**Bench machine for threading diced meat onto skewers**

**Who and why**
- Kebab shops, caterers and market stalls thread bamboo skewers by hand. It is slow, and points go into fingers.
- They want a hand-worked bench machine that needs no mains.

**What it must do**
- One cook makes 600 skewers an hour, loading included.
- It takes round bamboo sticks 3 to 4 mm thick and 250 to 345 mm long.
- It puts eight 15 mm dice on a 300 mm stick.
- Fresh meat resists with about 20 N a stick. The cook's hand gives 100 N at most.
- The hand control withstands 100 N at both ends of its travel.
- It neither creeps nor tips on a smooth steel bench.

**Size and mass**
- In use: 1,000 mm of bench length, 600 mm of depth, and a shelf 650 mm above the bench.
- Put away: 650 x 370 x 210 mm.
- One person carries it: 7.5 kg at most.

**Cleaning and life**
- Fat, salt, hot water and detergent every day.
- Whatever the meat lies in comes out without tools and goes through an 85 °C dishwasher.
- 1,000 skewers a day, 300 days a year, for five years.
- Food contact to EU 1935/2004, hygiene to EN 1672-2.

**Business**
- 1,000 machines a year.
- Factory cost: €150 at most.
- Maker: a small sheet-metal works for kitchen equipment. It has €20,000 for all tooling, and one fitter assembles each machine with hand tools.

# The design

## Ten skewers at a time

I allow 15 s a batch for lid, lever and unloading, and 4 s a skewer for laying in stick and dice. Both are guesses to be timed.

| Lanes | Batch | Skewers an hour | Result |
|---|---|---|---|
| 5 | 35 s | 514 | too slow |
| 10 | 55 s | 655 | chosen |
| 15 | 75 s | 720 | 15 x 24.5 = 368 mm of lanes leaves no room for guides within 370 mm |

The pitch of 24.5 mm is a 20 mm groove for a 15 mm die plus a 4.5 mm wall. Ten sticks at 20 N need 200 N at the pusher.

## Getting 200 N from a 100 N hand

The tray is 160 mm long and the sticks must pass right through it, so I want about 200 mm of stroke.

| Drive | Hand force without friction | Verdict |
|---|---|---|
| Direct push | 200 N | too heavy |
| Toothed sector and rack | 51 N with a 107 mm sector and a 421 mm arm | lightest, but teeth must be cut and they pack with meat |
| Lever, two links, sliding bar | 64 N at worst | chosen: flat profiles and plain bushes suit the cost aim |

The link bolt sits 114 mm from the pivot, and the links measure 170 mm between holes. The lever swings 122° and moves the bar 204 mm. The worst point is about 24° past upright, where the bar moves 135 mm per radian: 200 x 135 / 421 = 64 N. Friction adds an estimated 15 to 55%, which makes 74 to 99 N. Links of 126 mm would move the bar 156 mm per radian and need 74 N, or up to 115 N with friction.

A 480 mm arm would need 56 N. With the lever back, though, the machine would take 985 + 59 x sin 40° = 1,023 mm of bench. I keep 421 mm and its higher force. Longer links would lean the lever further back, and these leave only 15 mm of the bench length. The pull has still to be measured with meat in all ten lanes.

The links also press the bar down, with 155 N when the lever is upright. Two 16 mm rods outside the lanes carry this. PTFE bushes in the sliders keep friction low. The links push a lug in the middle of the bar, so the bar doesn't skew.

## Keeping dice still and sticks straight

Each row of dice lies in a groove with its floor 7.5 mm below the stick's axis, half a die. A lid hinged at the rear presses the dice to 13 mm at the front and 14 mm at the hinge. Cross teeth 2 mm deep bite into them and stay above the sticks. The lid's left flange has 8 mm notches that pass the points and hold back the meat.

A latch would add parts and a second action. The cook's free hand holds the lid instead, and its front lands on the tray. Opened to 97°, the lid leans on the hinge stand.

The sticks lie in 4.5 mm notches in a fixed comb and in the bar's left wall, and the bar's right wall pushes their blunt ends. Sticks of 250 mm are loaded with the lever upright, where two disc springs at the pivot hold it by friction.

## What the end stops do to a thin deck

Forward, the lever lands on the lug. Backward, the bar lies flat against the right rod supports. There the bar moves only 50 mm per radian, so 100 N at the grip becomes 100 x 421 / 50 = 840 N at the bar.

The pivot then presses the middle of the deck down with about 500 N while the rods pull up near its edges. That bends the deck across its width: 250 N x 119 mm = 30 Nm. Even 300 mm of bare 1.5 mm sheet would see 30,000 / 112 = 268 MPa, and 304 yields at about 215. A folded channel 35 mm deep therefore runs under the pivot blocks and right supports. The 44 mm feet leave it 9 mm above the bench.

The feet are suction cups because weight alone doesn't hold the machine. With 100 N on the upright lever, 486 mm above the bench, the right pair, without help from the middle one, must hold about (48.6 - 18.8) / 0.561 = 53 N. If the bar jams with the lever fully back, a forward pull also lifts, and they must hold (84.6 - 18.8) / 0.561 = 117 N.

## Pieces for a sheet-metal shop

At 1,000 a year I use no press dies. The tooling money goes into three small moulds.

| Pieces | Material | Process and what it asks |
|---|---|---|
| Base, lid, comb, deck channel | 304, 1.5 mm | laser and press brake; inside radius of one thickness, corner reliefs |
| Push bar, hinge leaf | 304, 2 mm | laser and press brake |
| Hinge stand | 304, 3 mm | laser and press brake; bush seats drilled after bending |
| Tray rails | 304 tube, 12 mm square | sawn, drilled in a jig |
| Guide rods | 304 tube, 16 x 1 | sawn, faced, ground |
| Pin, sleeves, spacers, hinge tube | 304 | turned or faced; play taken off the shaft |
| Lever 10 mm, links 8 mm | 6061-T6 | laser, holes finished in a jig, anodised |
| Pivot blocks, lug | 6061-T6 | milled to one outline, reamed, anodised |
| Lid handle | 5052-H32 rod | bent, ends tapped |
| Tray | HDPE | milled from slab; open grooves with round corners |
| Press pads | PP | moulded; two equal five-lane pads need one small tool |
| Sliders | acetal | moulded with draft, bores reamed |
| Grip | NBR | compression moulded with a side core |

Bought: SK16 rod supports, suction feet, bushes, disc springs, tube plugs and A2 fasteners.

Mass shapes several pieces. Tubular rods save about 0.7 kg over solid ones, and the tray is hollowed underneath.

## Assembly, and setting the lanes

1. Spot-weld the channel under the base. Fit feet, pegs, rails and hinge stand.
2. Build the bar with its lug, sliders, rods and supports. Bolt it down, one rod first and the other parallel to it.
3. Build the lever with pin, grip, disc springs and blocks. Squeeze the springs to 0.8 mm and bolt the blocks down.
4. Join lever and lug with the links.
5. Fit the hinge leaf and, with its screws loose, the comb; then the lid with its pads and handle.
6. Drop in the tray. Line up the comb with sticks in the two outer lanes, then tighten it. Its screw holes alone don't align the lanes well enough.

## Check against the brief

| Target | Verdict |
|---|---|
| 600 skewers an hour | to be tested |
| Sticks 250 to 345 mm long | met; above 310 mm they start inside the grooves and take six dice (95 mm, and 160 - 51 = 109 mm is left at 345 mm) |
| Eight dice on a 300 mm stick | to be tested; the row fits, about 127 mm long in a 160 mm groove, but thin sticks may buckle, see below |
| Sticks 3 to 4 mm thick | they fit, but **missed** at 20 N for sticks of 3 and 3.5 mm, see below |
| 100 N hand | to be tested; 64 N without friction, and 64 x 1.55 = 99 N at the most friction I expect |
| Control takes 100 N at its ends | to be tested; estimated under 190 MPa in the deck at the back stop; the bar under the front stop's 100 x 421 / 300 = 140 N is still to be worked out |
| No creeping or tipping | to be tested; depends on the suction cups |
| Space in use | met: about 985 x 405 mm, 548 mm high (limit 1,000 x 600, 650) |
| Put away | met, lid shut and lever down: 610 x 328 x 172 mm (limit 650 x 370 x 210) |
| 7.5 kg | to be weighed; 6.9 kg by estimate, over my own aim of 5.45 kg, and the additions below must fit in the other 0.6 kg |
| Meat holder out without tools, 85 °C | removal met: the tray lifts off two pegs; wash to be tested: it grows about 1.6 mm in length and has 3 mm, but if it warps it needs annealed slab |
| Five years, 150,000 strokes | to be tested; the bushes are replaceable |
| Daily washing, food contact and hygiene | to be tested; the pad screws' cross recesses face the meat and must be covered or moved |
| €150, €20,000 tooling | not costed, to be priced before release; served by bought supports, no dies, no latch and one pad mould |

Weak spots, all still open:
- **Stick buckling.** A 3.5 mm stick is free over 228 mm at the start. With loose ends it buckles at π² x 10,000 x 7.4 / 228² = 14 N. Meat that resists with 20 N needs 4 mm sticks, which bear 24 N; a 3 mm stick bears about 8 N. A fixed support in the bay would obstruct the bar, so before release a second comb must be added that holds the sticks down midway and slides ahead of the bar: a 3 mm stick then bears π² x 10,000 x 4.0 / 114² = 30 N. It has to fit the 7.7 mm that the bar leaves in front of the left rod supports, and may cost 60 - 55 = 5 s a batch at most, still to be timed. What guides it and keeps it midway has still to be worked out, and the model doesn't have this second comb yet.
- **Open lid.** It bears an estimated 65 N on its handle before the deck yields. A hand can give 100 N, so the deck needs a stiffener under the hinge stand, not drawn yet.
- **Sideways pull.** At 130 N on the grip the lever reaches 130 x 307 / 167 = 239 MPa beside the link bore, about its yield. The cook's 100 N makes 184 MPa there; at the pivot bore, without help from the pin, it makes 100 x 421 / 133 = 317 MPa, so the lever must be widened there, not drawn yet.

design.py (build123d, millimetres) builds the pieces and their assembly, and ends with product, the parts list, where each made piece names the folder of its shop programs. Part 1 of 2:

FILE: design.py
"""Hand-lever meat skewering machine with ten lanes."""

from math import acos, atan2, cos, degrees, hypot, radians, sin, sqrt, tan

from build123d import *


# Sheet, bent to an inside radius of one thickness unless another is named
SHEET, THICK_SHEET = 1.5, 2
SEAM, SHEET_CORNER = 0.2, 3
M4_HOLE, M5_HOLE, M6_HOLE, M8_HOLE, CLINCH_HOLE = 4.5, 5.5, 6.6, 8.3, 5.4
EDGE = 0.5  # chamfers
BUSH_TIGHT, BUSH_FLANGE_T = 0.06, 1  # plastic bushes are sold this much over their seat, and each is also shut in endways

# Base and feet; the heights further down count from the deck
BASE_X, BASE_L, BASE_W, RIM = 22.5, 610, 320, 15  # it reaches further to the right, under the lever
FOOT_X, FOOT_Y, FOOT_H = 280.5, 135, 44
CUP_D, CUP_H = 46, 10
FOOT_NECK_D, FOOT_THREAD = 18, 14
DECK = FOOT_H + SHEET
STIFFENER_X, STIFFENER_L, STIFFENER_W, STIFFENER_H = 254.5, 250, 109, 35  # a channel spot-welded under the deck takes the lever's thrust
STIFFENER_END_H, STIFFENER_HOLE_D, STIFFENER_HOLE_YS = 12, 36, (45, 88)  # lightened where it bends least

# Lanes, for round bamboo sticks of 3 to 4 mm, 250 to 345 long.
# With the lever back, sticks of 290 to 310 take eight dice, and longer ones reach into the grooves and take six.
# For shorter ones the lever is first drawn forward, to upright for 250, and its disc springs hold it there.
LANES, PITCH, STICK_Z = 10, 24.5, 24
STICK_D, STICK_L, STICK_POINT = 3.5, 300, 25
NOTCH_W, NOTCH_MOUTH, NOTCH_FLARE = 4.5, 13, 7
NOTCH_Z = STICK_Z + (NOTCH_W - STICK_D) / 2
LANE_YS = [PITCH * (i - (LANES - 1) / 2) for i in range(LANES)]
MEAT_X, DIE, DIE_R, DIE_PITCH = -174, 15, 4, 16  # the meat is cut into 15 mm dice and laid in anywhere along the grooves
DIE_BULGES = (2, 0.5, 2.5, 1, 2, 1.5, 2.5, 1)  # how much wider the pad leaves them

# Tray, and the two square tubes that it lies between
TRAY_X, TRAY_L, TRAY_W, TRAY_H = -173, 160, 248, 33
TRAY_CORNER, GROOVE_W = 3, 20
GROOVE_FLOOR, GROOVE_R = STICK_Z - DIE / 2, 5
PEG_X, PEG_SLOT, PEG_DEPTH, PEG_LEAD = 71, 9, 7, 1.5  # an open slot over two M5 cap heads keeps the lanes in line
HOLLOW_L, HOLLOW_W, HOLLOW_DEPTH, HOLLOW_R, HOLLOW_Y = 126, 106, 12.5, 10, 64  # two lighten the underside on either side of the pegs' slot
RAIL, RAIL_WALL, RAIL_R, RAIL_L = 12, 1.2, 1.5, 150
RAIL_SCREW_Y, RAIL_ACCESS = 50, 8.5
RAIL_PLAY = 1.5  # a side, for a tray that is hot from the wash

# Lid and handle
LID_X, LID_L, LID_FRONT = -176, 176, -162
LID_SKIRT, LID_LIP, LID_OPEN = 24, 15, 97  # the lip at the front goes on along the right side
SKIRT_NOTCH_W = 8  # wide enough for a point that has strayed in the meat
HANDLE_SPAN, HANDLE_Y = 120, -136
HANDLE_D, HANDLE_H, HANDLE_R = 10, 38, 22
HANDLE_TAP, HANDLE_DRILL, STUD_IN = 12, 15, 10.5

# Press pads: a corrugated wall on cross ribs, between which water runs through and out at both edges
PAD_X, PAD_L, PAD_W, PAD_WALL = -180, 143, 118, 2.5
PAD_ROWS, ROW_W, ROW_FACE, ROW_H, PAD_SCREW_SPAN = LANES // 2, 18, 15, 10.5, 124
RIBS, RIB_PITCH, RIB_FIRST = 9, 15.5, -54
RIB_T, RIB_L, RIB_H, PAD_GAP = 2, 122, 7, 3.5
TOOTH_H, TOOTH_DRAFT = 2, 2.5  # the rows squeeze the dice, and the ribs bite into them above the sticks
PAD_BOSS_D, PAD_BLEND, DRAFT = 9, 0.8, 1
SUNK_HEAD, COUNTERSINK = 8.4, 9  # an ISO 7046 M4 head lies just under the face
LID_GAP = 1  # at the hinge the ribs stay clear of the tray, so that the lid always lands at the front
LID_Z = TRAY_H + LID_GAP + RIB_H
PRESSED = TRAY_H + RIB_H - ROW_H - GROOVE_FLOOR  # 13 between pad and groove floor at the front, and LID_GAP more at the hinge
RIB_XS = [RIB_FIRST + i * RIB_PITCH for i in range(RIBS)]

# Hinge: an M6 bolt clamps a tube between the ears of the leaf, and the tube turns in two bushes in the stand
HINGE_Y, HINGE_Z, HINGE_TAIL, EAR_R = 146, 25, 20, 8.5
LEAF_W, LEAF_FRONT, LEAF_SCREW_X = 124, 14, 48
LEAF_SCREW_YS = (-7, 12)
STAND_T, STAND_BEND_R, STAND_FRONT, STAND_SCREW_X, STAND_SCREW_Y = 3, 4, 20, 41, -13
STAND_WASHER_D, STAND_WASHER_T = 18, 1.6  # ISO 7093 M6, under the deck
HINGE_BOLT_L, HINGE_THREAD, HINGE_PLAY, SLEEVE_L = 140, 24, 0.4, 7
TUBE_D, TUBE_BORE = 7.94, 6.14  # 5/16 inch tube with a wall of 0.9
HINGE_BUSH_BORE, HINGE_BUSH_D, HINGE_BUSH_L, HINGE_FLANGE_D = 8, 10, 5.5, 15
TUBE_L = LEAF_W - 2 * THICK_SHEET
STAND_W = TUBE_L - 2 * (BUSH_FLANGE_T + HINGE_PLAY)
STAND_REAR = (LID_Z - HINGE_Z - THICK_SHEET) * sin(radians(LID_OPEN)) + HINGE_TAIL * cos(radians(LID_OPEN))

# Guide rods, their bought SK16 shaft supports and the skewer rest
ROD_Y, ROD_Z, ROD_LEFT, ROD_SPAN = 134, 27, -70.5, 290
ROD_BORE, ROD_PLAY = 16, 0.05
ROD_INSIDE, PLUG_HEAD, PLUG_DEPTH = 14, 3, 11  # ground tube 16 x 1, shut by a plug at each end
PLUG_RIB, PLUG_RIB_T, PLUG_RIB_PITCH = 14.6, 0.8, 3  # three springy ribs grip the tube's bore
PLUG_STEM, PLUG_WALL = 11, 1
ROD_L = ROD_SPAN - 2 * PLUG_HEAD
SUPPORT_T, SUPPORT_L, SUPPORT_W, SUPPORT_H = 16, 48, 25, 44
SUPPORT_FOOT, SUPPORT_PITCH, SUPPORT_CORNER = 8, 38, 2
SLIT, CLAMP_Z = 1.5, 39
CLAMP_BORE, CLAMP_SINK = 7.5, 4.5  # for an M4 cap head
REST_L, REST_H, REST_LIFT = 312, 42, 4
REST_FOOT_L, REST_FOOT_W, REST_SCREW = 17, 30, 11  # the rest is screwed to the deck beside the supports

# Push bar and sliders
BAR_L, BAR_W, BAR_FLOOR, BAR_TOP = 316, 46, 6, 44
BAR_ROD_HOLE, BAR_TAB_W = 18, 24  # the tab carries the lug's upper screw
SLIDER_D, SLIDER_EAR_D, SLIDER_PITCH, SLIDER_BLEND = 24, 8, 35, 1.5
SLIDER_WEB, SLIDER_DRAFT = 3, 0.6  # hollow under the webs
LINER_BORE, LINER_D, LINER_L = 16.1, 20, 20  # two PTFE bushes in each slider keep its friction low under the steep links
SLIDER_L = BAR_W - 2 * THICK_SHEET

# The lever's two pivot blocks, and the lug of the push bar, which has their outline
BLOCK_T, BLOCK_L, BLOCK_W = 12, 42, 22
BLOCK_FOOT, BLOCK_PITCH, BLOCK_AXIS = 6, 32, 20
ROOT_R, SPOT_D, SPOT_DEPTH = 3.5, 8.5, 0.5  # the screws sit on spot faces beside the cutter's radius
PIVOT_X, LUG_Z = 302, 30
PIN_D, PIN_BUSH_D, PIN_BUSH_L, PIN_FLANGE_D = 10, 12, 15, 18  # flanged bushes 10 x 12 at the pivot
PIN_SEAT, PIN_TIGHT, PIN_LEAD = 12, 0.035, 0.3  # the pin's seat is ground
DISC_D, DISC_BORE, DISC_T, DISC_FREE, DISC_FITTED = 20, 10.2, 0.5, 1.15, 0.8  # DIN 2093 C 20, with 220 N as fitted
FRICTION_T = 2  # on each side a disc spring presses a washer on the bush's flange, and the lever stays where it is left
JOURNAL_PLAY = 0.15  # half of it is left when the bushes are pressed in

# Link joints: each bolt clamps links, spacers, washers and a sleeve, which turns in the bushes
JOURNAL_D, BUSH_D, LEVER_BUSH_L, LEVER_FLANGE_D = 12, 14, 5, 20
JOURNAL_L = BLOCK_T + 0.8  # the lug, or the lever with its two flanges, and end play
WASHER_D, WASHER_T, SPACER_D = 24, 2, 18  # ISO 7093 M8

# Lever and links
LEVER_T, LEVER_W, LEVER_WIDEST = 10, 20, 24
CRANK, SHANK, NECK = 114, 325, 37
KNEE, KNEE_R = 16.5, 100
LEVER_LEAN, LEVER_DOWN = 26.5, 55.5  # from upright, and from there until it lies on the lug
TANG_W, TANG_L, TANG_ANGLE, GRIP_TIGHT = 15, 102, 8, 0.6
BARBS, BARB_L, BARB_H = (25, 55, 85), 5, 0.8  # they bite into the grip
LINK_L, LINK_W, LINK_T, LINK_GAP = 170, 17, 8, 34  # long links keep the pull even

# Grip
GRIP_L, GRIP_T, GRIP_END_ANGLE, GRIP_EDGE = 122, 19, 6, 2.5
GRIP_ROWS = [(13, 14), (12.5, 16.5), (12, 18), (11.5, 18), (12.5, 16.5), (15.5, 14), (23.5, 10.5)]  # finger side and palm side, at even steps
HORNS, HORN_TIP = [(19, 22.5), (41, 25)], 2  # place along the tang, reach
HORN_ROWS = [(0.35, 24, 15), (0.55, 13, 13), (0.8, 7.5, 10), (1, 5, 6)]  # share of the reach, width, thickness


def linkage(turn):
    """x and z of the lever's link bolt, and x of the lug's, with the lever pulled down by turn."""
    x, z = PIVOT_X - CRANK * sin(radians(LEVER_LEAN + turn)), BLOCK_AXIS + CRANK * cos(radians(LEVER_LEAN + turn))
    return x, z, x - sqrt(LINK_L**2 - (z - LUG_Z) ** 2)


def lever_turn(lug_x):
    """How far the lever is pulled down when the lug's bolt stands at lug_x."""
    x, z = PIVOT_X - lug_x, LUG_Z - BLOCK_AXIS
    return degrees(atan2(x, z) - acos((CRANK**2 + x**2 + z**2 - LINK_L**2) / (2 * CRANK * hypot(x, z)))) - LEVER_LEAN


# Places that follow from these sizes
SUPPORT_XS = (ROD_LEFT + SUPPORT_T / 2, ROD_LEFT + ROD_SPAN - SUPPORT_T / 2)
LEVER_BACK = lever_turn(SUPPORT_XS[1] - SUPPORT_T / 2 + BLOCK_AXIS)  # the push bar lies flat against the right supports
CRANK_X, CRANK_Z, LUG_X = linkage(0)
BAR_BACK, BAR_FORWARD = LUG_X - linkage(LEVER_BACK)[2], LUG_X - linkage(LEVER_DOWN)[2]
STROKE = BAR_FORWARD - BAR_BACK
BAR_X = LUG_X - BLOCK_AXIS - BAR_W / 2
STICK_END_X = BAR_X + BAR_W / 2 - THICK_SHEET - BAR_FORWARD - EDGE
BLOCK_Y = LEVER_T / 2 + DISC_FITTED + FRICTION_T + BUSH_FLANGE_T + BLOCK_T / 2
PIN_L = LEVER_T + 2 * (DISC_FITTED + FRICTION_T + PIN_BUSH_L + EDGE)
SPACER_L = (LINK_GAP - JOURNAL_L) / 2 - WASHER_T
NECK_END = Pos(0, SHANK) * Rot(0, 0, -KNEE) * Pos(0, NECK)
TANG = NECK_END * Rot(0, 0, TANG_ANGLE)

SIDES = (-1, 1)
FOOT_PLACES = [(BASE_X + x, s * FOOT_Y) for s in SIDES for x in (-FOOT_X, 0, FOOT_X)]
RAIL_XS = [TRAY_X + s * (TRAY_L / 2 + RAIL_PLAY + RAIL / 2) for s in SIDES]
RAIL_SCREWS = [(x, s * RAIL_SCREW_Y) for x in RAIL_XS for s in SIDES]
PEGS = [(TRAY_X + s * PEG_X, 0) for s in SIDES]
STAND_SCREWS = [(LID_X + s * STAND_SCREW_X, HINGE_Y + STAND_SCREW_Y) for s in SIDES]
REST_SCREWS = [(ROD_LEFT - REST_SCREW, s * ROD_Y) for s in SIDES]
SUPPORTS = [(x, s * ROD_Y) for x in SUPPORT_XS for s in SIDES]
SUPPORT_SCREWS = [(x, y + s * SUPPORT_PITCH / 2) for x, y in SUPPORTS for s in SIDES]
BLOCK_SCREWS = [(PIVOT_X + s * BLOCK_PITCH / 2, side * BLOCK_Y) for side in SIDES for s in SIDES]
DECK_SCREWS = RAIL_SCREWS + REST_SCREWS + SUPPORT_SCREWS + BLOCK_SCREWS
STIFFENER_SCREWS = [(x, y) for x, y in DECK_SCREWS if abs(x - STIFFENER_X) < STIFFENER_W / 2 and abs(y) < STIFFENER_L / 2]
SLIDER_SCREW_YS = [side * ROD_Y + s * SLIDER_PITCH / 2 for side in SIDES for s in SIDES]
LUG_SCREW_ZS = [LUG_Z + s * BLOCK_PITCH / 2 for s in SIDES]
PAD_YS = [s * PAD_ROWS * PITCH / 2 for s in SIDES]
PAD_SCREWS = [(PAD_X - LID_X + s * PAD_SCREW_SPAN / 2, y + 2 * row * PITCH) for y in PAD_YS for row in (-1, 0, 1) for s in SIDES]
LEAF_SCREWS = [(s * LEAF_SCREW_X, HINGE_Y + y) for y in LEAF_SCREW_YS for s in SIDES]
HANDLE_STUDS = [(s * HANDLE_SPAN / 2, HANDLE_Y) for s in SIDES]
LID_SHUT = LID_OPEN + degrees(LID_GAP / (HINGE_Y + PAD_YS[1] + RIB_L / 2))

ON = (Align.CENTER, Align.CENTER, Align.MIN)
UNDER = (Align.CENTER, Align.CENTER, Align.MAX)
UPRIGHT = (Align.CENTER, Align.MIN)


def channel(width, height, length, t, bend_r):
    """A U of sheet that lies along Y on its web."""
    with BuildPart() as part:
        with BuildSketch(Plane.XZ):
            RectangleRounded(width, 2 * height, bend_r + t, align=UPRIGHT)
            offset(amount=-t, mode=Mode.SUBTRACT)
            Rectangle(width, height, align=UPRIGHT, mode=Mode.INTERSECT)
        extrude(amount=length / 2, both=True)
    return part.part


def notch(depth, width=NOTCH_W):
    """A stick's seat round the origin, which flares toward an edge that lies depth above it."""
    throat = max(depth - NOTCH_FLARE, 0)
    with BuildSketch() as sketch:
        Circle(width / 2)
        if throat:
            Rectangle(width, throat, align=UPRIGHT)
        Polygon((width / 2, throat), (NOTCH_MOUTH / 2, depth), (-NOTCH_MOUTH / 2, depth), (-width / 2, throat), align=None)
    return sketch.sketch


def make_base():
    with BuildPart() as part:
        with Locations((BASE_X, 0)):
            Box(BASE_L, BASE_W, RIM, align=UNDER)
        fillet(part.edges().group_by(Axis.Z)[-1], 2 * SHEET)
        offset(amount=-SHEET, openings=part.faces().sort_by(Axis.Z)[0])
        with Locations((BASE_X, 0)), GridLocations(BASE_L, BASE_W, 2, 2):  # bend reliefs and open corner seams
            Box(4 * SHEET, 4 * SHEET, 4 * SHEET, mode=Mode.SUBTRACT)
            Box(2 * (SHEET + SEAM), 2 * (SHEET + SEAM), RIM, align=UNDER, mode=Mode.SUBTRACT)
        for places, d in (FOOT_PLACES + STAND_SCREWS, M6_HOLE), (PEGS, M5_HOLE), (DECK_SCREWS, M4_HOLE):
            with Locations(*places):
                Hole(d / 2)
    return part.part


def make_deck_stiffener():
    """On its web; it ties the pivot blocks to the right rod supports."""
    with BuildPart() as part:
        add(channel(STIFFENER_W, STIFFENER_H, STIFFENER_L, SHEET, SHEET))
        with BuildSketch(Plane.YZ) as side:
            half = [(STIFFENER_L / 2, 0), (STIFFENER_L / 2, STIFFENER_END_H), (BLOCK_Y, STIFFENER_H)]
            Polygon(*half, *[(-y, z) for y, z in reversed(half)], align=None)
            fillet(side.vertices().group_by(Axis.Y)[1], SHEET_CORNER)
        extrude(amount=STIFFENER_W, both=True, mode=Mode.INTERSECT)
        with Locations(*[(x - STIFFENER_X, y) for x, y in STIFFENER_SCREWS]):
            Hole(M4_HOLE / 2)
        with Locations(*[(0, s * y) for y in STIFFENER_HOLE_YS for s in SIDES]):
            Hole(STIFFENER_HOLE_D / 2)
    return part.part


def make_tray():
    with BuildPart() as part:
        with BuildSketch():
            RectangleRounded(TRAY_L, TRAY_W, TRAY_CORNER)
        extrude(amount=TRAY_H)
        with BuildSketch(Plane.YZ):
            with Locations(*[(y, GROOVE_FLOOR) for y in LANE_YS]):
                RectangleRounded(GROOVE_W, TRAY_H, GROOVE_R, align=UPRIGHT)
        extrude(amount=TRAY_L, both=True, mode=Mode.SUBTRACT)
        Box(TRAY_L, PEG_SLOT, PEG_DEPTH, align=ON, mode=Mode.SUBTRACT)
        chamfer(part.edges().filter_by(Axis.X).group_by(Axis.Z)[0].filter_by_position(Axis.Y, -PEG_SLOT, PEG_SLOT), PEG_LEAD)
        with BuildSketch():
            with GridLocations(0, 2 * HOLLOW_Y, 1, 2):
                RectangleRounded(HOLLOW_L, HOLLOW_W, HOLLOW_R)
        extrude(amount=HOLLOW_DEPTH, mode=Mode.SUBTRACT)
    return part.part


def make_tray_rail():
    with BuildPart() as part:
        with BuildSketch(Plane.XZ):
            RectangleRounded(RAIL, RAIL, RAIL_R, align=UPRIGHT)
            offset(amount=-RAIL_WALL, mode=Mode.SUBTRACT)
        extrude(amount=RAIL_L / 2, both=True)
        with Locations(*[(0, s * RAIL_SCREW_Y, RAIL) for s in SIDES]):  # the screw's head passes the upper wall
            CounterBoreHole(M4_HOLE / 2, RAIL_ACCESS / 2, RAIL / 2)
    return part.part


def make_lid():
    """A pan, shut, with its inner face on z = 0. The lip on the right keeps the sticks down as they enter the grooves."""
    t, left, rear = SHEET, -LID_L / 2, HINGE_Y + HINGE_TAIL
    with BuildPart() as part:
        with Locations((0, LID_FRONT, t)):
            Box(LID_L, rear - LID_FRONT, LID_SKIRT, align=(Align.CENTER, Align.MIN, Align.MAX))
        fillet(part.edges().group_by(Axis.Z)[-1].sort_by(Axis.Y)[:3], 2 * t)
        offset(amount=-t, openings=[part.faces().sort_by(Axis.Y)[-1], part.faces().sort_by(Axis.Z)[0]])
        with Locations(*[(s * LID_L / 2, LID_FRONT, t) for s in SIDES]):  # bend reliefs and open corner seams
            Box(4 * t, 4 * t, 4 * t, mode=Mode.SUBTRACT)
            Box(2 * (t + SEAM), 2 * (t + SEAM), LID_SKIRT, align=UNDER, mode=Mode.SUBTRACT)
        with Locations((left + t + SEAM, LID_FRONT, t - LID_LIP)):
            Box(LID_L, rear - LID_FRONT, LID_SKIRT, align=(Align.MIN, Align.MIN, Align.MAX), mode=Mode.SUBTRACT)
        fillet(part.edges().filter_by(Axis.X).group_by(Axis.Y)[-1].sort_by(Axis.Z)[:2], SHEET_CORNER)
        with BuildSketch(Plane.YZ.offset(left)):  # the points pass these notches, and the meat stays behind
            with Locations(*[(y, NOTCH_Z - LID_Z) for y in LANE_YS]):
                add(notch(NOTCH_Z - LID_Z - t + LID_SKIRT, SKIRT_NOTCH_W), rotation=180)
        extrude(amount=t, mode=Mode.SUBTRACT)
        for places, d in (HANDLE_STUDS, M6_HOLE), (PAD_SCREWS + LEAF_SCREWS, M4_HOLE):
            with Locations(*places):
                Hole(d / 2)
    return part.part


def hinge_half(width, front, rear, axis_z, t, bend_r, screws, screw_hole):
    """A U on its web, with two ears round the pin at y = 0."""
    root = 4 * t

    def tangent(reach):
        turn = atan2(root - axis_z, reach) + acos(EAR_R / hypot(reach, root - axis_z))
        return Vector(EAR_R * cos(turn), axis_z + EAR_R * sin(turn))

    behind, ahead = tangent(rear), Vector(-tangent(front).X, tangent(front).Y)
    with BuildPart() as part:
        add(channel(width, axis_z + 2 * EAR_R, 4 * HINGE_TAIL, t, bend_r))
        with BuildSketch(Plane.YZ):
            with BuildLine():
                Polyline(ahead, (-front, root), (-front, 0), (rear, 0), (rear, root), behind)
                ThreePointArc(behind, (0, axis_z + EAR_R), ahead)
            make_face()
            with Locations((0, axis_z)):
                Circle(M6_HOLE / 2, mode=Mode.SUBTRACT)
        extrude(amount=width, both=True, mode=Mode.INTERSECT)
        with Locations(*screws):
            Hole(screw_hole / 2)
    return part.part


def stand_blank():
    """The tail of the leaf meets the rear edges of its ears when the lid is open."""
    return hinge_half(STAND_W, STAND_FRONT, STAND_REAR, HINGE_Z, STAND_T, STAND_BEND_R, [(s * STAND_SCREW_X, STAND_SCREW_Y) for s in SIDES], M6_HOLE)


def make_hinge_stand():
    with BuildPart() as part:
        add(stand_blank())
        with Locations(Plane((0, 0, HINGE_Z), z_dir=(1, 0, 0))):
            Hole(HINGE_BUSH_D / 2)
    return part.part


def make_hinge_leaf():
    """It carries four clinch nuts, so that the lid comes off from outside."""
    return hinge_half(LEAF_W, LEAF_FRONT, HINGE_TAIL, LID_Z - HINGE_Z, THICK_SHEET, THICK_SHEET, [(x, y - HINGE_Y) for x, y in LEAF_SCREWS], CLINCH_HOLE)


def make_hinge_tube():
    with BuildPart() as part:
        add(ring(TUBE_BORE, TUBE_D, TUBE_L))
        chamfer(part.edges().filter_by(GeomType.CIRCLE).sort_by(SortBy.RADIUS)[-2:], SEAM)
    return part.part


def make_hinge_sleeve():
    return ring(TUBE_BORE, TUBE_D, SLEEVE_L)

def make_lid_handle():
    # A bow on the outer face of the lid
    with BuildPart() as part:
        with BuildLine(Plane.XZ) as bow:
            FilletPolyline((-HANDLE_SPAN / 2, 0), (-HANDLE_SPAN / 2, HANDLE_H), (HANDLE_SPAN / 2, HANDLE_H), (HANDLE_SPAN / 2, 0), radius=HANDLE_R)
        with BuildSketch(Plane((-HANDLE_SPAN / 2, 0, 0))):
            Circle(HANDLE_D / 2)
        sweep(path=bow.wire())
        with GridLocations(HANDLE_SPAN, 0, 2, 1):
            Cylinder(6 / 2, HANDLE_TAP, align=ON, mode=Mode.SUBTRACT)  # M6
            Cylinder(5 / 2, HANDLE_DRILL, align=ON, mode=Mode.SUBTRACT)
    return part.part

def pad_section(width, valley, inset=0):
    """Across the pad: from its back up to the valleys, and on up the five rows to their faces less inset."""
    lean = atan2((ROW_W - ROW_FACE) / 2, ROW_H - PAD_GAP - PAD_WALL)
    root = ROW_FACE + 2 * ROW_H * tan(lean) - 2 * inset / cos(lean)
    with BuildSketch() as sketch:
        Rectangle(width, valley, align=UPRIGHT)
        with GridLocations(PITCH, 0, PAD_ROWS, 1):
            Trapezoid(root, ROW_H - inset, 90 - degrees(lean), align=UPRIGHT)
        fillet(sketch.vertices().group_by(Axis.Y)[-1] if inset else sketch.vertices().group_by(Axis.Y)[1].sort_by(Axis.X)[1:-1], PAD_BLEND)
    return sketch.sketch


def behind_pad(length, width):
    """The room between the lid and the pad's wall."""
    return extrude(Plane.YZ * pad_section(width, PAD_GAP, PAD_WALL), length / 2, both=True)


def make_press_pad():
    """On its back, with the rows up."""
    back, room = ROW_H - PAD_WALL, behind_pad(2 * PAD_L, 2 * PAD_W)
    ribs = [(x, 0) for x in RIB_XS]
    holes = GridLocations(PAD_SCREW_SPAN, PITCH, 2, PAD_ROWS).locations
    with BuildPart() as legs:
        with BuildSketch(Plane.XY.offset(back)):
            with Locations(*ribs):
                Rectangle(RIB_T, RIB_L)
            with Locations(*holes):
                Circle(PAD_BOSS_D / 2)
        extrude(amount=-back, taper=DRAFT)
        add(room, mode=Mode.INTERSECT)
    with BuildPart() as teeth:
        with BuildSketch(Plane.XY.offset(PAD_GAP)):
            with Locations(*ribs):
                Rectangle(RIB_T, RIB_L)
        extrude(amount=ROW_H + TOOTH_H - PAD_GAP, taper=TOOTH_DRAFT)
        with BuildSketch(Plane.YZ):
            add(pad_section(RIB_L, RIB_H))
            with Locations((0, ROW_H)), GridLocations(PITCH, 0, PAD_ROWS, 1):
                Trapezoid(ROW_FACE, TOOTH_H, 45, align=UPRIGHT)
        extrude(amount=PAD_L, both=True, mode=Mode.INTERSECT)
    with BuildPart() as part:
        with BuildSketch(Plane.XY.offset(PAD_GAP)):
            Rectangle(PAD_L, PAD_W)
        extrude(amount=ROW_H, taper=DRAFT)
        with BuildSketch(Plane.YZ):
            add(pad_section(RIB_L, PAD_GAP + PAD_WALL))
        extrude(amount=PAD_L, both=True, mode=Mode.INTERSECT)
        add(teeth.part)
        add(room, mode=Mode.SUBTRACT)
        add(legs.part)
        with BuildSketch(Plane.XY.offset(back)):
            with Locations(*holes):
                Circle(M4_HOLE / 2)
        extrude(amount=back, both=True, taper=-DRAFT, mode=Mode.SUBTRACT)
        with Locations((0, 0, ROW_H)), GridLocations(PAD_SCREW_SPAN, 2 * PITCH, 2, 3):
            CounterSinkHole(M4_HOLE / 2, COUNTERSINK / 2, PAD_WALL, 90)
    return part.part


def make_guide_rod():
    with BuildPart() as part:
        add(ring(ROD_INSIDE, ROD_BORE - ROD_PLAY, ROD_L))
        chamfer(part.edges().filter_by(GeomType.CIRCLE).sort_by(SortBy.RADIUS)[-2:], EDGE)
    return part.part


def footed_block(bore):
    """A round-topped upright on two feet, bored along X."""
    height = BLOCK_AXIS + BLOCK_W / 2
    with BuildPart() as part:
        with BuildSketch(Plane.YZ) as outline:
            Rectangle(BLOCK_L, BLOCK_FOOT + SPOT_DEPTH, align=UPRIGHT)
            Rectangle(BLOCK_W, BLOCK_AXIS, align=UPRIGHT)
            fillet(outline.vertices().group_by(Axis.Y)[1].sort_by(Axis.X)[1:3], ROOT_R)
            with Locations((0, BLOCK_AXIS)):
                Circle(BLOCK_W / 2)
                Circle(bore / 2, mode=Mode.SUBTRACT)
        extrude(amount=BLOCK_T / 2, both=True)
        with Locations(*[(0, s * BLOCK_PITCH / 2, BLOCK_FOOT) for s in SIDES]):
            Hole(M4_HOLE / 2)
            Cylinder(SPOT_D / 2, height, align=ON, mode=Mode.SUBTRACT)
    return part.part


def make_lug():
    return footed_block(BUSH_D)


def make_pivot_block():
    return footed_block(PIN_BUSH_D)


def make_skewer_rest():
    """On its back, with y as the height above the deck and the two feet standing up."""
    with BuildPart() as part:
        with Locations((0, REST_L / 2)):
            add(channel(REST_L, REST_FOOT_L, REST_L, SHEET, SHEET), rotation=(0, 0, 90))
        with BuildSketch():
            with Locations((0, REST_LIFT)):
                RectangleRounded(REST_L, REST_H - REST_LIFT, SHEET_CORNER, align=UPRIGHT)
            with Locations(*[(s * ROD_Y, 0) for s in SIDES]):
                Rectangle(REST_FOOT_W, REST_LIFT, align=UPRIGHT)
            with Locations(*[(y, NOTCH_Z) for y in LANE_YS]):
                add(notch(REST_H - NOTCH_Z), mode=Mode.SUBTRACT)
        extrude(amount=REST_FOOT_L, mode=Mode.INTERSECT)
        fillet(part.edges().filter_by(Axis.Y).group_by(Axis.Z)[-1], SHEET_CORNER)
        with Locations(*[Plane((s * ROD_Y, 0, REST_SCREW), z_dir=(0, 1, 0)) for s in SIDES]):
            Hole(M4_HOLE / 2)
    return part.part


def bar_blank():
    """The sticks lie in the notches of the left wall, and the right wall pushes their ends."""
    tab_top = LUG_Z + BLOCK_L / 2 - EDGE
    with BuildPart() as part:
        with Locations((0, 0, BAR_FLOOR)):
            add(channel(BAR_W, tab_top - BAR_FLOOR, BAR_L, THICK_SHEET, THICK_SHEET))
        with BuildSketch(Plane.YZ):
            RectangleRounded(BAR_L, 2 * BAR_TOP, SHEET_CORNER)
            RectangleRounded(BAR_TAB_W, 2 * tab_top, SHEET_CORNER)
            with Locations(*[(s * ROD_Y, ROD_Z) for s in SIDES]):
                Circle(BAR_ROD_HOLE / 2, mode=Mode.SUBTRACT)
            with Locations(*[(y, ROD_Z) for y in SLIDER_SCREW_YS]):
                Circle(M4_HOLE / 2, mode=Mode.SUBTRACT)
        extrude(amount=BAR_W, both=True, mode=Mode.INTERSECT)
        with BuildSketch(Plane.YZ):
            with Locations((0, BAR_TOP)):
                Rectangle(BAR_L, tab_top, align=UPRIGHT)
            with Locations(*[(y, NOTCH_Z) for y in LANE_YS]):
                add(notch(BAR_TOP - NOTCH_Z))
        extrude(amount=-BAR_W, mode=Mode.SUBTRACT)
    return part.part


def make_push_bar():
    with BuildPart() as part:
        add(bar_blank())
        with BuildSketch(Plane.YZ):
            with Locations(*[(0, z) for z in LUG_SCREW_ZS]):
                Circle(M4_HOLE / 2)
        extrude(amount=BAR_W, mode=Mode.SUBTRACT)
    return part.part


def slider_blank():
    """The slider without its holes, standing on its wider end."""
    with BuildPart() as part:
        with BuildSketch() as section:
            Circle(SLIDER_D / 2)
            SlotCenterToCenter(SLIDER_PITCH, SLIDER_EAR_D)
            with BuildSketch(mode=Mode.SUBTRACT):
                with Locations((0, SLIDER_EAR_D / 2 - SLIDER_WEB)):
                    Rectangle(SLIDER_PITCH, SLIDER_D, align=(Align.CENTER, Align.MAX))
                Circle(SLIDER_D / 2, mode=Mode.SUBTRACT)
                with GridLocations(SLIDER_PITCH, 0, 2, 1):
                    Circle(SLIDER_EAR_D / 2, mode=Mode.SUBTRACT)
            web = SLIDER_EAR_D / 2 - SLIDER_WEB
            fillet(section.vertices().filter_by(lambda v: abs(v.Y - web) < SEAM), EDGE)
            fillet(section.vertices().filter_by(lambda v: v.Y > web and abs(v.X) < SLIDER_D / 2), SLIDER_BLEND)
        with BuildSketch(Plane.XY.offset(SLIDER_L)):
            add(section.sketch)
            offset(amount=-SLIDER_L * tan(radians(SLIDER_DRAFT)))
        loft(ruled=True)
    return part.part


def make_slider():
    with BuildPart() as part:
        add(slider_blank())
        Hole(LINER_D / 2)
        with GridLocations(SLIDER_PITCH, 0, 2, 1):
            Hole(M4_HOLE / 2)
    return part.part


def tang(tight=0):
    """Along Y from the end of the lever's neck."""
    with BuildSketch() as sketch:
        SlotOverall(2 * TANG_L, TANG_W - tight, rotation=90)
        Rectangle(2 * TANG_L, 2 * TANG_L, rotation=-TANG_ANGLE, align=UPRIGHT, mode=Mode.INTERSECT)
    return sketch.sketch


def make_lever():
    """Flat, with the pivot at the origin and the shank along Y."""
    knee = Pos(0, SHANK) * Rot(0, 0, -KNEE / 2)
    with BuildPart() as part:
        with BuildSketch():
            with BuildLine():
                for s in SIDES:
                    corner = (knee * Pos(s * LEVER_W / 2 / cos(radians(KNEE / 2)), 0)).position
                    Line((s * LEVER_W / 2, 0), (s * LEVER_WIDEST / 2, CRANK))
                    FilletPolyline((s * LEVER_WIDEST / 2, CRANK), corner, (NECK_END * Pos(s * LEVER_W / 2, 0)).position, radius=KNEE_R - s * LEVER_W / 2)
                Line(*[(NECK_END * Pos(s * LEVER_W / 2, 0)).position for s in SIDES])
                CenterArc((0, 0), LEVER_W / 2, 180, 180)
            make_face()
            with Locations(TANG):
                add(tang())
                with Locations(*[(0, y) for y in BARBS]):
                    Polygon((-TANG_W / 2 - BARB_H, 0), (TANG_W / 2 + BARB_H, 0), (TANG_W / 2, BARB_L), (-TANG_W / 2, BARB_L), align=None)
        extrude(amount=LEVER_T / 2, both=True)
        Hole(PIN_SEAT / 2)
        with Locations((0, CRANK)):
            Hole(BUSH_D / 2)
    return part.part


def grip_blank():
    """The grip without its slot, along the tang."""
    with BuildPart() as part:
        for i, (finger, palm) in enumerate(GRIP_ROWS):
            share = i / (len(GRIP_ROWS) - 1)
            fan = share * (TANG_ANGLE + GRIP_END_ANGLE) - TANG_ANGLE
            with BuildSketch(Plane(Pos(0, share * GRIP_L) * Rot(0, 0, fan) * Rot(-90, 0, 0))):
                with Locations(((palm - finger) / 2, 0)):
                    SlotOverall(finger + palm, GRIP_T)
        loft()
        fillet(part.faces().sort_by(Axis.Y)[-1].edges(), GRIP_EDGE)
        for along, reach in HORNS:
            with BuildPart() as horn:
                for share, width, thick in HORN_ROWS:
                    with BuildSketch(Plane(Pos(-share * reach, along) * Rot(0, -90, 0))):
                        Ellipse(thick / 2, width / 2)
                loft()
                fillet(horn.faces().sort_by(Axis.X)[0].edges(), HORN_TIP)
    return part.part


def make_grip():
    with BuildPart() as part:
        add(grip_blank())
        with BuildSketch():
            add(tang(GRIP_TIGHT))
        extrude(amount=(LEVER_T - GRIP_TIGHT) / 2, both=True, mode=Mode.SUBTRACT)
    return part.part


def make_link():
    with BuildPart() as part:
        with BuildSketch():
            SlotCenterToCenter(LINK_L, LINK_W)
        extrude(amount=LINK_T / 2, both=True)
        with GridLocations(LINK_L, 0, 2, 1):
            Hole(M8_HOLE / 2)
    return part.part


def make_pivot_pin():
    """Both ends run in the bushes, whose flanges shut in the middle, which is tight in the lever."""
    with BuildPart() as part:
        Cylinder((PIN_D - JOURNAL_PLAY) / 2, PIN_L)
        chamfer(part.edges().filter_by(GeomType.CIRCLE), EDGE)
        Cylinder((PIN_SEAT + PIN_TIGHT) / 2, LEVER_T)
        chamfer(part.edges().filter_by(GeomType.CIRCLE).sort_by(SortBy.RADIUS)[-2:], PIN_LEAD)
    return part.part


def bolt_tube(outside, length):
    with BuildPart() as part:
        Cylinder(outside / 2, length, align=ON)
        chamfer(part.edges().filter_by(GeomType.CIRCLE), SEAM)
        Hole(M8_HOLE / 2)
    return part.part


def make_spacer():
    return bolt_tube(SPACER_D, SPACER_L)


def make_link_sleeve():
    """Its length alone sets the joint's end play, however thick the washers and however tight the bolt."""
    return bolt_tube(JOURNAL_D - JOURNAL_PLAY, JOURNAL_L)


# Bought parts
PAN_HEADS = {4: (8, 3.1), 6: (12, 4.6)}
CAP_HEADS = {4: (7, 4, 3), 5: (8.5, 5, 4)}
NUTS = {4: (7, 3.2), 5: (8, 4.7), 6: (10, 5.2), 8: (13, 6.8)}
BOLT_HEADS, THIN_NUT, LOCK_COLLARS = {6: 4, 8: 5.3}, 3, {4: 1.8, 5: 1.5, 6: 1.8, 8: 2.4}
PAD_SCREW_L = 16


def ring(inside, outside, length):
    with BuildPart() as part:
        Cylinder(outside / 2, length, align=ON)
        Hole(inside / 2)
    return part.part


def hexagon(flats, height):
    with BuildPart() as part:
        with BuildSketch():
            RegularPolygon(flats / 2, 6, major_radius=False)
        extrude(amount=height)
    return part.part


def make_pan_screw(d, length):
    head, high = PAN_HEADS[d]
    with BuildPart() as part:
        Cylinder(head / 2, high, align=ON)
        fillet(part.edges().sort_by(Axis.Z)[-1], 0.55 * high)
        with Locations((0, 0, high)), PolarLocations(0, 2, angular_range=180):
            Box(d, d / 4, high, mode=Mode.SUBTRACT)
        Cylinder(d / 2, length, align=UNDER)
    return part.part


def make_sunk_screw(length):
    with BuildPart() as part:
        Cone(4 / 2, SUNK_HEAD / 2, (SUNK_HEAD - 4) / 2, align=UNDER)
        Cylinder(4 / 2, length, align=UNDER)
        with PolarLocations(0, 2, angular_range=180):
            Box(4, 1, 3, mode=Mode.SUBTRACT)
    return part.part


def make_cap_screw(d, length):
    head, high, key = CAP_HEADS[d]
    with BuildPart() as part:
        Cylinder(head / 2, high, align=ON)
        with Locations((0, 0, high / 2)):
            add(hexagon(key, high), mode=Mode.SUBTRACT)
        Cylinder(d / 2, length, align=UNDER)
    return part.part


def make_bolt(d, length):
    with BuildPart() as part:
        add(hexagon(NUTS[d][0], BOLT_HEADS[d]))
        Cylinder(d / 2, length, align=UNDER)
    return part.part


def make_nut(d, high=None, collar=0):
    flats, usual = NUTS[d]
    with BuildPart() as part:
        add(hexagon(flats, high or usual))
        if collar:
            Cylinder(0.47 * flats, usual + collar, align=ON)
        Hole(d / 2)
    return part.part


def make_dome_nut(d):
    flats = NUTS[d][0]
    with BuildPart() as part:
        Cylinder(0.47 * flats, 2 * d, align=ON)
        fillet(part.edges().sort_by(Axis.Z)[-1], 0.44 * flats)
        add(hexagon(flats, 0.8 * d))
        Cylinder(d / 2, 1.2 * d, align=ON, mode=Mode.SUBTRACT)
    return part.part


def make_stud(length):
    with BuildPart() as part:
        Cylinder(6 / 2, length, align=UNDER)
    return part.part


def make_clinch_nut():
    with BuildPart() as part:
        Cylinder(7.9 / 2, 2, align=ON)
        Cylinder(CLINCH_HOLE / 2, 0.9, align=UNDER)
        Hole(4 / 2)
    return part.part


def make_flanged_bush(bore, outside, length, flange):
    with BuildPart() as part:
        Cylinder(flange / 2, BUSH_FLANGE_T, align=ON)
        Cylinder(outside / 2, length - BUSH_FLANGE_T, align=UNDER)
        Hole(bore / 2)
    return part.part


def make_disc_spring():
    """At its free height, hanging from its inner edge."""
    with BuildPart() as part:
        with BuildSketch(Plane.XZ):
            Polygon((DISC_D / 2, -DISC_FREE), (DISC_D / 2, DISC_T - DISC_FREE), (DISC_BORE / 2, 0), (DISC_BORE / 2, -DISC_T), align=None)
        revolve(axis=Axis.Z)
    return part.part


def make_rod_support():
    with BuildPart() as part:
        with BuildSketch(Plane.YZ):
            Rectangle(SUPPORT_L, SUPPORT_FOOT, align=UPRIGHT)
            RectangleRounded(SUPPORT_W, SUPPORT_H, SUPPORT_CORNER, align=UPRIGHT)
            with Locations((0, ROD_Z)):
                Circle(ROD_BORE / 2, mode=Mode.SUBTRACT)
                Rectangle(SLIT, SUPPORT_H, align=UPRIGHT, mode=Mode.SUBTRACT)
        extrude(amount=SUPPORT_T / 2, both=True)
        with GridLocations(0, SUPPORT_PITCH, 1, 2):
            Hole(M5_HOLE / 2)
        with Locations(Plane((0, SUPPORT_W / 2, CLAMP_Z), z_dir=(0, 1, 0))):
            CounterBoreHole(M4_HOLE / 2, CLAMP_BORE / 2, CLAMP_SINK, SUPPORT_W / 2)
            Hole(4 / 2)  # M4
    return part.part


def make_rod_plug():
    with BuildPart() as part:
        Cylinder((ROD_BORE - ROD_PLAY) / 2, PLUG_HEAD, align=ON)
        Cylinder(PLUG_STEM / 2, PLUG_DEPTH, align=UNDER)
        with Locations(*[(0, 0, -i * PLUG_RIB_PITCH) for i in (1, 2, 3)]):
            Cylinder(PLUG_RIB / 2, PLUG_RIB_T, align=UNDER)
        with Locations((0, 0, PLUG_HEAD - PLUG_WALL)):
            Cylinder(PLUG_STEM / 2 - PLUG_WALL, PLUG_HEAD + PLUG_DEPTH, align=UNDER, mode=Mode.SUBTRACT)
    return part.part


def make_suction_foot():
    rim, neck = CUP_D / 2, FOOT_NECK_D / 2
    with BuildPart() as part:
        with BuildSketch(Plane.XZ):
            with BuildLine():
                RadiusArc((0, CUP_H / 2), (rim - 1, 0), CUP_D + rim / 4)
                Polyline((rim - 1, 0), (rim, 0), (rim, 1))
                RadiusArc((rim, 1), (neck, CUP_H), -CUP_D * 3 / 4)
                Polyline((neck, CUP_H), (neck, FOOT_H), (0, FOOT_H), (0, CUP_H / 2))
            make_face()
        revolve(axis=Axis.Z)
        with Locations((0, 0, FOOT_H)):
            Hole(6 / 2, FOOT_THREAD)  # M6 insert
    return part.part


# The work
def make_stick():
    with BuildPart() as part:
        Cylinder(STICK_D / 2, STICK_L - STICK_POINT, align=ON)
        with Locations((0, 0, STICK_L - STICK_POINT)):
            Cone(STICK_D / 2, STICK_D / 10, STICK_POINT, align=ON)
    return part.part


def make_meat():
    row = (len(DIE_BULGES) - 1) * DIE_PITCH
    with BuildPart() as part:
        for i, bulge in enumerate(DIE_BULGES):
            with Locations((i * DIE_PITCH - row / 2, 0)):
                Box(DIE, DIE + bulge, PRESSED, align=ON)
        fillet(part.edges(), DIE_R)
        with Locations(*[(PAD_X + x - MEAT_X, 0, PRESSED) for x in RIB_XS]):
            Box(RIB_T, GROOVE_W, TOOTH_H, align=UNDER, mode=Mode.SUBTRACT)
        with Locations(Plane((0, 0, DIE / 2), z_dir=(1, 0, 0))):
            Cylinder(NOTCH_W / 2 - SEAM / 2, row)
            Hole(STICK_D / 2 + SEAM / 4)
    return part.part


def copies(name, count, first=1):
    return [f"{name}-{i}" for i in range(first, first + count)]


def put(names, way, travel):
    return {"put": names if isinstance(names, list) else [names], "from": list(way), "travel": travel}


if __name__ == "__main__":
    base, stiffener, tray, rail, lid, pad = make_base(), make_deck_stiffener(), make_tray(), make_tray_rail(), make_lid(), make_press_pad()
    stand, leaf, tube, sleeve, handle = make_hinge_stand(), make_hinge_leaf(), make_hinge_tube(), make_hinge_sleeve(), make_lid_handle()
    rod, support, rest, bar, slider = make_guide_rod(), make_rod_support(), make_skewer_rest(), make_push_bar(), make_slider()
    block, lug_block, lever, grip, pin = make_pivot_block(), make_lug(), make_lever(), make_grip(), make_pivot_pin()
    link, spacer, link_sleeve = make_link(), make_spacer(), make_link_sleeve()
    foot, plug, stick, meat = make_suction_foot(), make_rod_plug(), make_stick(), make_meat()
    screw = {length: make_pan_screw(4, length) for length in (8, 10, 16, 20)}
    foot_screw, stand_screw, pad_screw, stud = make_pan_screw(6, 12), make_pan_screw(6, 16), make_sunk_screw(PAD_SCREW_L), make_stud(18)
    peg, clamp_screw, slider_screw = make_cap_screw(5, 10), make_cap_screw(4, 20), make_cap_screw(4, 50)
    nut, jam_nut, clinch_nut = make_nut(4), make_nut(6, THIN_NUT), make_clinch_nut()
    lock_nut = {d: make_nut(d, collar=collar) for d, collar in LOCK_COLLARS.items()}
    dome_nut = {d: make_dome_nut(d) for d in (4, 6)}
    link_bolt, hinge_bolt = make_bolt(8, 60), make_bolt(6, HINGE_BOLT_L)
    washer, stand_washer = ring(8.4, WASHER_D, WASHER_T), ring(6.4, STAND_WASHER_D, STAND_WASHER_T)
    disc, friction_washer = make_disc_spring(), ring(10.5, DISC_D, FRICTION_T)
    lug_bush, liner = ring(JOURNAL_D, BUSH_D + BUSH_TIGHT, BLOCK_T), ring(LINER_BORE, LINER_D + BUSH_TIGHT, LINER_L)

    lever_bush = make_flanged_bush(JOURNAL_D, BUSH_D + BUSH_TIGHT, LEVER_BUSH_L, LEVER_FLANGE_D)
    pivot_bush = make_flanged_bush(PIN_D, PIN_BUSH_D + BUSH_TIGHT, PIN_BUSH_L, PIN_FLANGE_D)
    hinge_bush = make_flanged_bush(HINGE_BUSH_BORE, HINGE_BUSH_D, HINGE_BUSH_L, HINGE_FLANGE_D)

    down, left, right, front, rear = Rot(180, 0, 0), Rot(0, -90, 0), Rot(0, 90, 0), Rot(90, 0, 0), Rot(-90, 0, 0)
    deck = Pos(0, 0, DECK)
    below = deck * Pos(0, 0, -SHEET)

    hinge = deck * Pos(LID_X, HINGE_Y, HINGE_Z)
    on_lid = hinge * Rot(-LID_OPEN, 0, 0) * Pos(0, -HINGE_Y, LID_Z - HINGE_Z)
    on_bar = deck * Pos(BAR_X, 0)
    pivot, crank, lug = deck * Pos(PIVOT_X, 0, BLOCK_AXIS), deck * Pos(CRANK_X, 0, CRANK_Z), deck * Pos(LUG_X, 0, LUG_Z)
    on_lever = pivot * Rot(0, -LEVER_LEAN, 0) * front
    on_links = Plane((crank.position + lug.position) / 2, x_dir=crank.position - lug.position, z_dir=(0, -1, 0)).location

    assembly = Compound(children=[
        deck * base,  # Base-1
        below * Pos(STIFFENER_X, 0) * down * stiffener,  # Deck stiffener-1
        *[Pos(x, y) * foot for x, y in FOOT_PLACES],  # Suction foot
        *[deck * Pos(x, y) * foot_screw for x, y in FOOT_PLACES],  # Foot screw
        deck * Pos(TRAY_X, 0) * tray,  # Tray-1
        *[deck * Pos(x, y) * peg for x, y in PEGS],  # Tray peg
        *[below * Pos(x, y) * down * lock_nut[5] for x, y in PEGS],  # Peg nut
        *[deck * Pos(x, 0) * rail for x in RAIL_XS],  # Tray rail
        *[deck * Pos(x, y, RAIL_WALL) * screw[10] for x, y in RAIL_SCREWS],  # Rail screw
        deck * Pos(LID_X, HINGE_Y) * stand,  # Hinge stand-1
        *[hinge * way * Pos(0, 0, STAND_W / 2) * hinge_bush for way in (left, right)],  # Hinge bush
        *[deck * Pos(x, y, STAND_T) * stand_screw for x, y in STAND_SCREWS],  # Stand screw
        *[below * Pos(x, y) * down * stand_washer for x, y in STAND_SCREWS],  # Stand washer
        *[below * Pos(x, y, -STAND_WASHER_T) * down * lock_nut[6] for x, y in STAND_SCREWS],  # Stand nut
        *[below * Pos(x, y, -SHEET if (x, y) in STIFFENER_SCREWS else 0) * down * lock_nut[4] for x, y in DECK_SCREWS],  # Deck nut
        *[deck * Pos(x, y) * support for x, y in SUPPORTS],  # Rod support
        *[deck * Pos(x, y, SUPPORT_FOOT) * screw[20] for x, y in SUPPORT_SCREWS],  # Support screw
        *[deck * Pos(x, y + SUPPORT_W / 2 - CLAMP_SINK, CLAMP_Z) * rear * clamp_screw for x, y in SUPPORTS],  # Clamp screw
        *[deck * Pos(ROD_LEFT + PLUG_HEAD, s * ROD_Y, ROD_Z) * right * rod for s in SIDES],  # Guide rod
        *[deck * Pos(ROD_LEFT + ROD_SPAN / 2, s * ROD_Y, ROD_Z) * way * Pos(0, 0, ROD_L / 2) * plug for way in (left, right) for s in SIDES],  # Rod plug
        deck * Pos(ROD_LEFT, 0) * Rot(0, 0, -90) * front * rest,  # Skewer rest-1
        *[deck * Pos(x, y, SHEET) * screw[10] for x, y in REST_SCREWS],  # Rest screw
        on_bar * bar,  # Push bar-1
        *[on_bar * Pos(0, s * ROD_Y, ROD_Z) * Plane.YZ.offset(-SLIDER_L / 2).location * slider for s in SIDES],  # Slider
        *[on_bar * Pos(x, s * ROD_Y, ROD_Z) * right * liner for s in SIDES for x in (-SLIDER_L / 2, SLIDER_L / 2 - LINER_L)],  # Slider bush
        *[on_bar * Pos(-BAR_W / 2, y, ROD_Z) * left * slider_screw for y in SLIDER_SCREW_YS],  # Slider screw
        *[on_bar * Pos(BAR_W / 2, y, ROD_Z) * right * nut for y in SLIDER_SCREW_YS],  # Slider nut
        *[deck * Pos(PIVOT_X, s * BLOCK_Y) * Rot(0, 0, -s * 90) * block for s in SIDES],  # Pivot block
        *[pivot * way * Pos(0, 0, BLOCK_T / 2 - BLOCK_Y) * pivot_bush for way in (rear, front)],  # Pivot bush
        *[pivot * way * Pos(0, 0, LEVER_T / 2) * down * disc for way in (front, rear)],  # Disc spring
        *[pivot * way * Pos(0, 0, LEVER_T / 2 + DISC_FITTED) * friction_washer for way in (front, rear)],  # Friction washer
        on_bar * Pos(BAR_W / 2, 0, LUG_Z) * right * Rot(0, 0, 90) * lug_block,  # Lug-1
        lug * Pos(0, BLOCK_T / 2) * front * lug_bush,  # Lug bush-1
        *[deck * Pos(x, y, BLOCK_FOOT) * screw[16] for x, y in BLOCK_SCREWS],  # Block screw
        *[on_bar * Pos(BAR_W / 2 + BLOCK_FOOT, 0, z) * right * screw[16] for z in LUG_SCREW_ZS],  # Lug screw
        *[on_bar * Pos(BAR_W / 2 - THICK_SHEET, 0, z) * left * lock_nut[4] for z in LUG_SCREW_ZS],  # Lug nut
        on_lever * lever,  # Lever-1
        on_lever * TANG * grip,  # Grip-1
        on_lever * pin,  # Pivot pin-1
        *[crank * way * Pos(0, 0, LEVER_T / 2) * lever_bush for way in (front, rear)],  # Lever bush
        *[on_links * Pos(0, 0, -s * (LINK_GAP + LINK_T) / 2) * link for s in SIDES],  # Link
        *[place * Pos(0, JOURNAL_L / 2) * front * link_sleeve for place in (crank, lug)],  # Link sleeve
        *[place * way * Pos(0, 0, JOURNAL_L / 2) * washer for way in (front, rear) for place in (crank, lug)],  # Link washer
        *[place * way * Pos(0, 0, JOURNAL_L / 2 + WASHER_T) * spacer for way in (front, rear) for place in (crank, lug)],  # Spacer
        *[place * front * Pos(0, 0, LINK_GAP / 2 + LINK_T) * link_bolt for place in (crank, lug)],  # Link bolt
        *[place * rear * Pos(0, 0, LINK_GAP / 2 + LINK_T) * lock_nut[8] for place in (crank, lug)],  # Link nut
        on_lid * lid,  # Lid-1
        *[on_lid * Pos(PAD_X - LID_X, y) * down * pad for y in PAD_YS],  # Press pad
        *[on_lid * Pos(x, y, (COUNTERSINK - SUNK_HEAD) / 2 - ROW_H) * down * pad_screw for x, y in PAD_SCREWS],  # Pad screw
        *[on_lid * Pos(x, y, SHEET) * dome_nut[4] for x, y in PAD_SCREWS],  # Pad nut
        on_lid * Pos(0, HANDLE_Y, SHEET) * handle,  # Lid handle-1
        *[on_lid * Pos(x, y, SHEET + STUD_IN) * stud for x, y in HANDLE_STUDS],  # Handle stud
        *[on_lid * Pos(x, y) * down * dome_nut[6] for x, y in HANDLE_STUDS],  # Handle nut
        on_lid * Pos(0, HINGE_Y) * Rot(0, 180, 0) * leaf,  # Hinge leaf-1
        *[on_lid * Pos(x, y, SHEET) * screw[8] for x, y in LEAF_SCREWS],  # Leaf screw
        *[on_lid * Pos(x, y, -THICK_SHEET) * down * clinch_nut for x, y in LEAF_SCREWS],  # Leaf nut
        hinge * right * Pos(0, 0, -TUBE_L / 2) * tube,  # Hinge tube-1
        hinge * left * Pos(0, 0, LEAF_W / 2) * hinge_bolt,  # Hinge bolt-1
        hinge * right * Pos(0, 0, LEAF_W / 2) * sleeve,  # Hinge sleeve-1
        hinge * right * Pos(0, 0, LEAF_W / 2 + SLEEVE_L) * jam_nut,  # Hinge nut-1
        hinge * right * Pos(0, 0, LEAF_W / 2 + SLEEVE_L + THIN_NUT) * dome_nut[6],  # Hinge dome nut-1
        *[deck * Pos(MEAT_X, y, GROOVE_FLOOR) * meat for y in LANE_YS],  # Meat
        *[deck * Pos(STICK_END_X, y, STICK_Z) * left * stick for y in LANE_YS],  # Stick
    ])

    STEEL, ALUMINIUM = ("stainless steel 304", "polished stainless steel"), ("aluminium 6061-T6", "aluminium")
    made = {
        "Base": STEEL, "Deck stiffener": STEEL, "Lid": STEEL, "Push bar": STEEL, "Skewer rest": STEEL, "Hinge stand": STEEL, "Hinge leaf": STEEL,
        "Tray rail": STEEL, "Guide rod": STEEL, "Pivot pin": STEEL, "Spacer": STEEL, "Link sleeve": STEEL, "Hinge tube": STEEL, "Hinge sleeve": STEEL,
        "Pivot block": ALUMINIUM, "Lug": ALUMINIUM, "Lever": ALUMINIUM, "Link": ALUMINIUM, "Lid handle": ("aluminium 5052-H32", "aluminium"),
        "Tray": ("HDPE", "white plastic"), "Press pad": ("PP", "#f2eaea plastic"), "Slider": ("acetal (POM)", "white plastic"),
        "Grip": ("rubber NBR", "black rubber"),
    }
    fasteners = {  # all A2; only the foot screws, slider nuts and handle studs are set with food-safe thread-lock
        "Foot screw": "ISO7045 M6x12", "Tray peg": "ISO4762 M5x10", "Peg nut": "ISO7040 M5", "Rail screw": "ISO7045 M4x10",
        "Stand screw": "ISO7045 M6x16", "Stand nut": "ISO7040 M6", "Deck nut": "ISO10511 M4", "Support screw": "ISO7045 M4x20",
        "Clamp screw": "ISO4762 M4x20", "Rest screw": "ISO7045 M4x10", "Slider screw": "ISO4762 M4x50", "Slider nut": "ISO4032 M4",
        "Block screw": "ISO7045 M4x16", "Lug screw": "ISO7045 M4x16", "Lug nut": "ISO10511 M4", "Friction washer": "ISO7089 M10",
        "Link bolt": "ISO4017 M8x60", "Link nut": "ISO7040 M8", "Pad nut": "DIN1587 M4", "Handle stud": "ROD M6x18", "Handle nut": "DIN1587 M6",
        "Leaf screw": "ISO7045 M4x8", "Leaf nut": "CLINCH M4", "Hinge nut": "ISO4035 M6", "Hinge dome nut": "DIN1587 M6",
        "Stand washer": "large washer ISO7093 M6, 18 x 1.6, A2", "Link washer": "large washer ISO7093 M8, 24 x 2, A2",
        "Pad screw": "countersunk screw with cross recess, ISO 7046 M4 x 16, A2", "Hinge bolt": "hexagon bolt with shank, DIN 931 M6 x 140, A2",
    }
    bushes = {"Pivot bush": "10 x 12 x 15, flange 18", "Lever bush": "12 x 14 x 5, flange 20", "Hinge bush": "8 x 10 x 5.5, flange 15"}
    pieces = {name: {"folder": name.lower().replace(" ", "_"), "material": material, "finish": finish} for name, (material, finish) in made.items()}
    pieces |= {name: {"bought": size, "material": "stainless steel 304", "finish": "stainless steel"} for name, size in fasteners.items()}
    pieces |= {name: {"bought": f"flanged plain bush {size}, plastic", "material": "filled pa6 with solid lubricant", "finish": "dark grey plastic"}
               for name, size in bushes.items()}
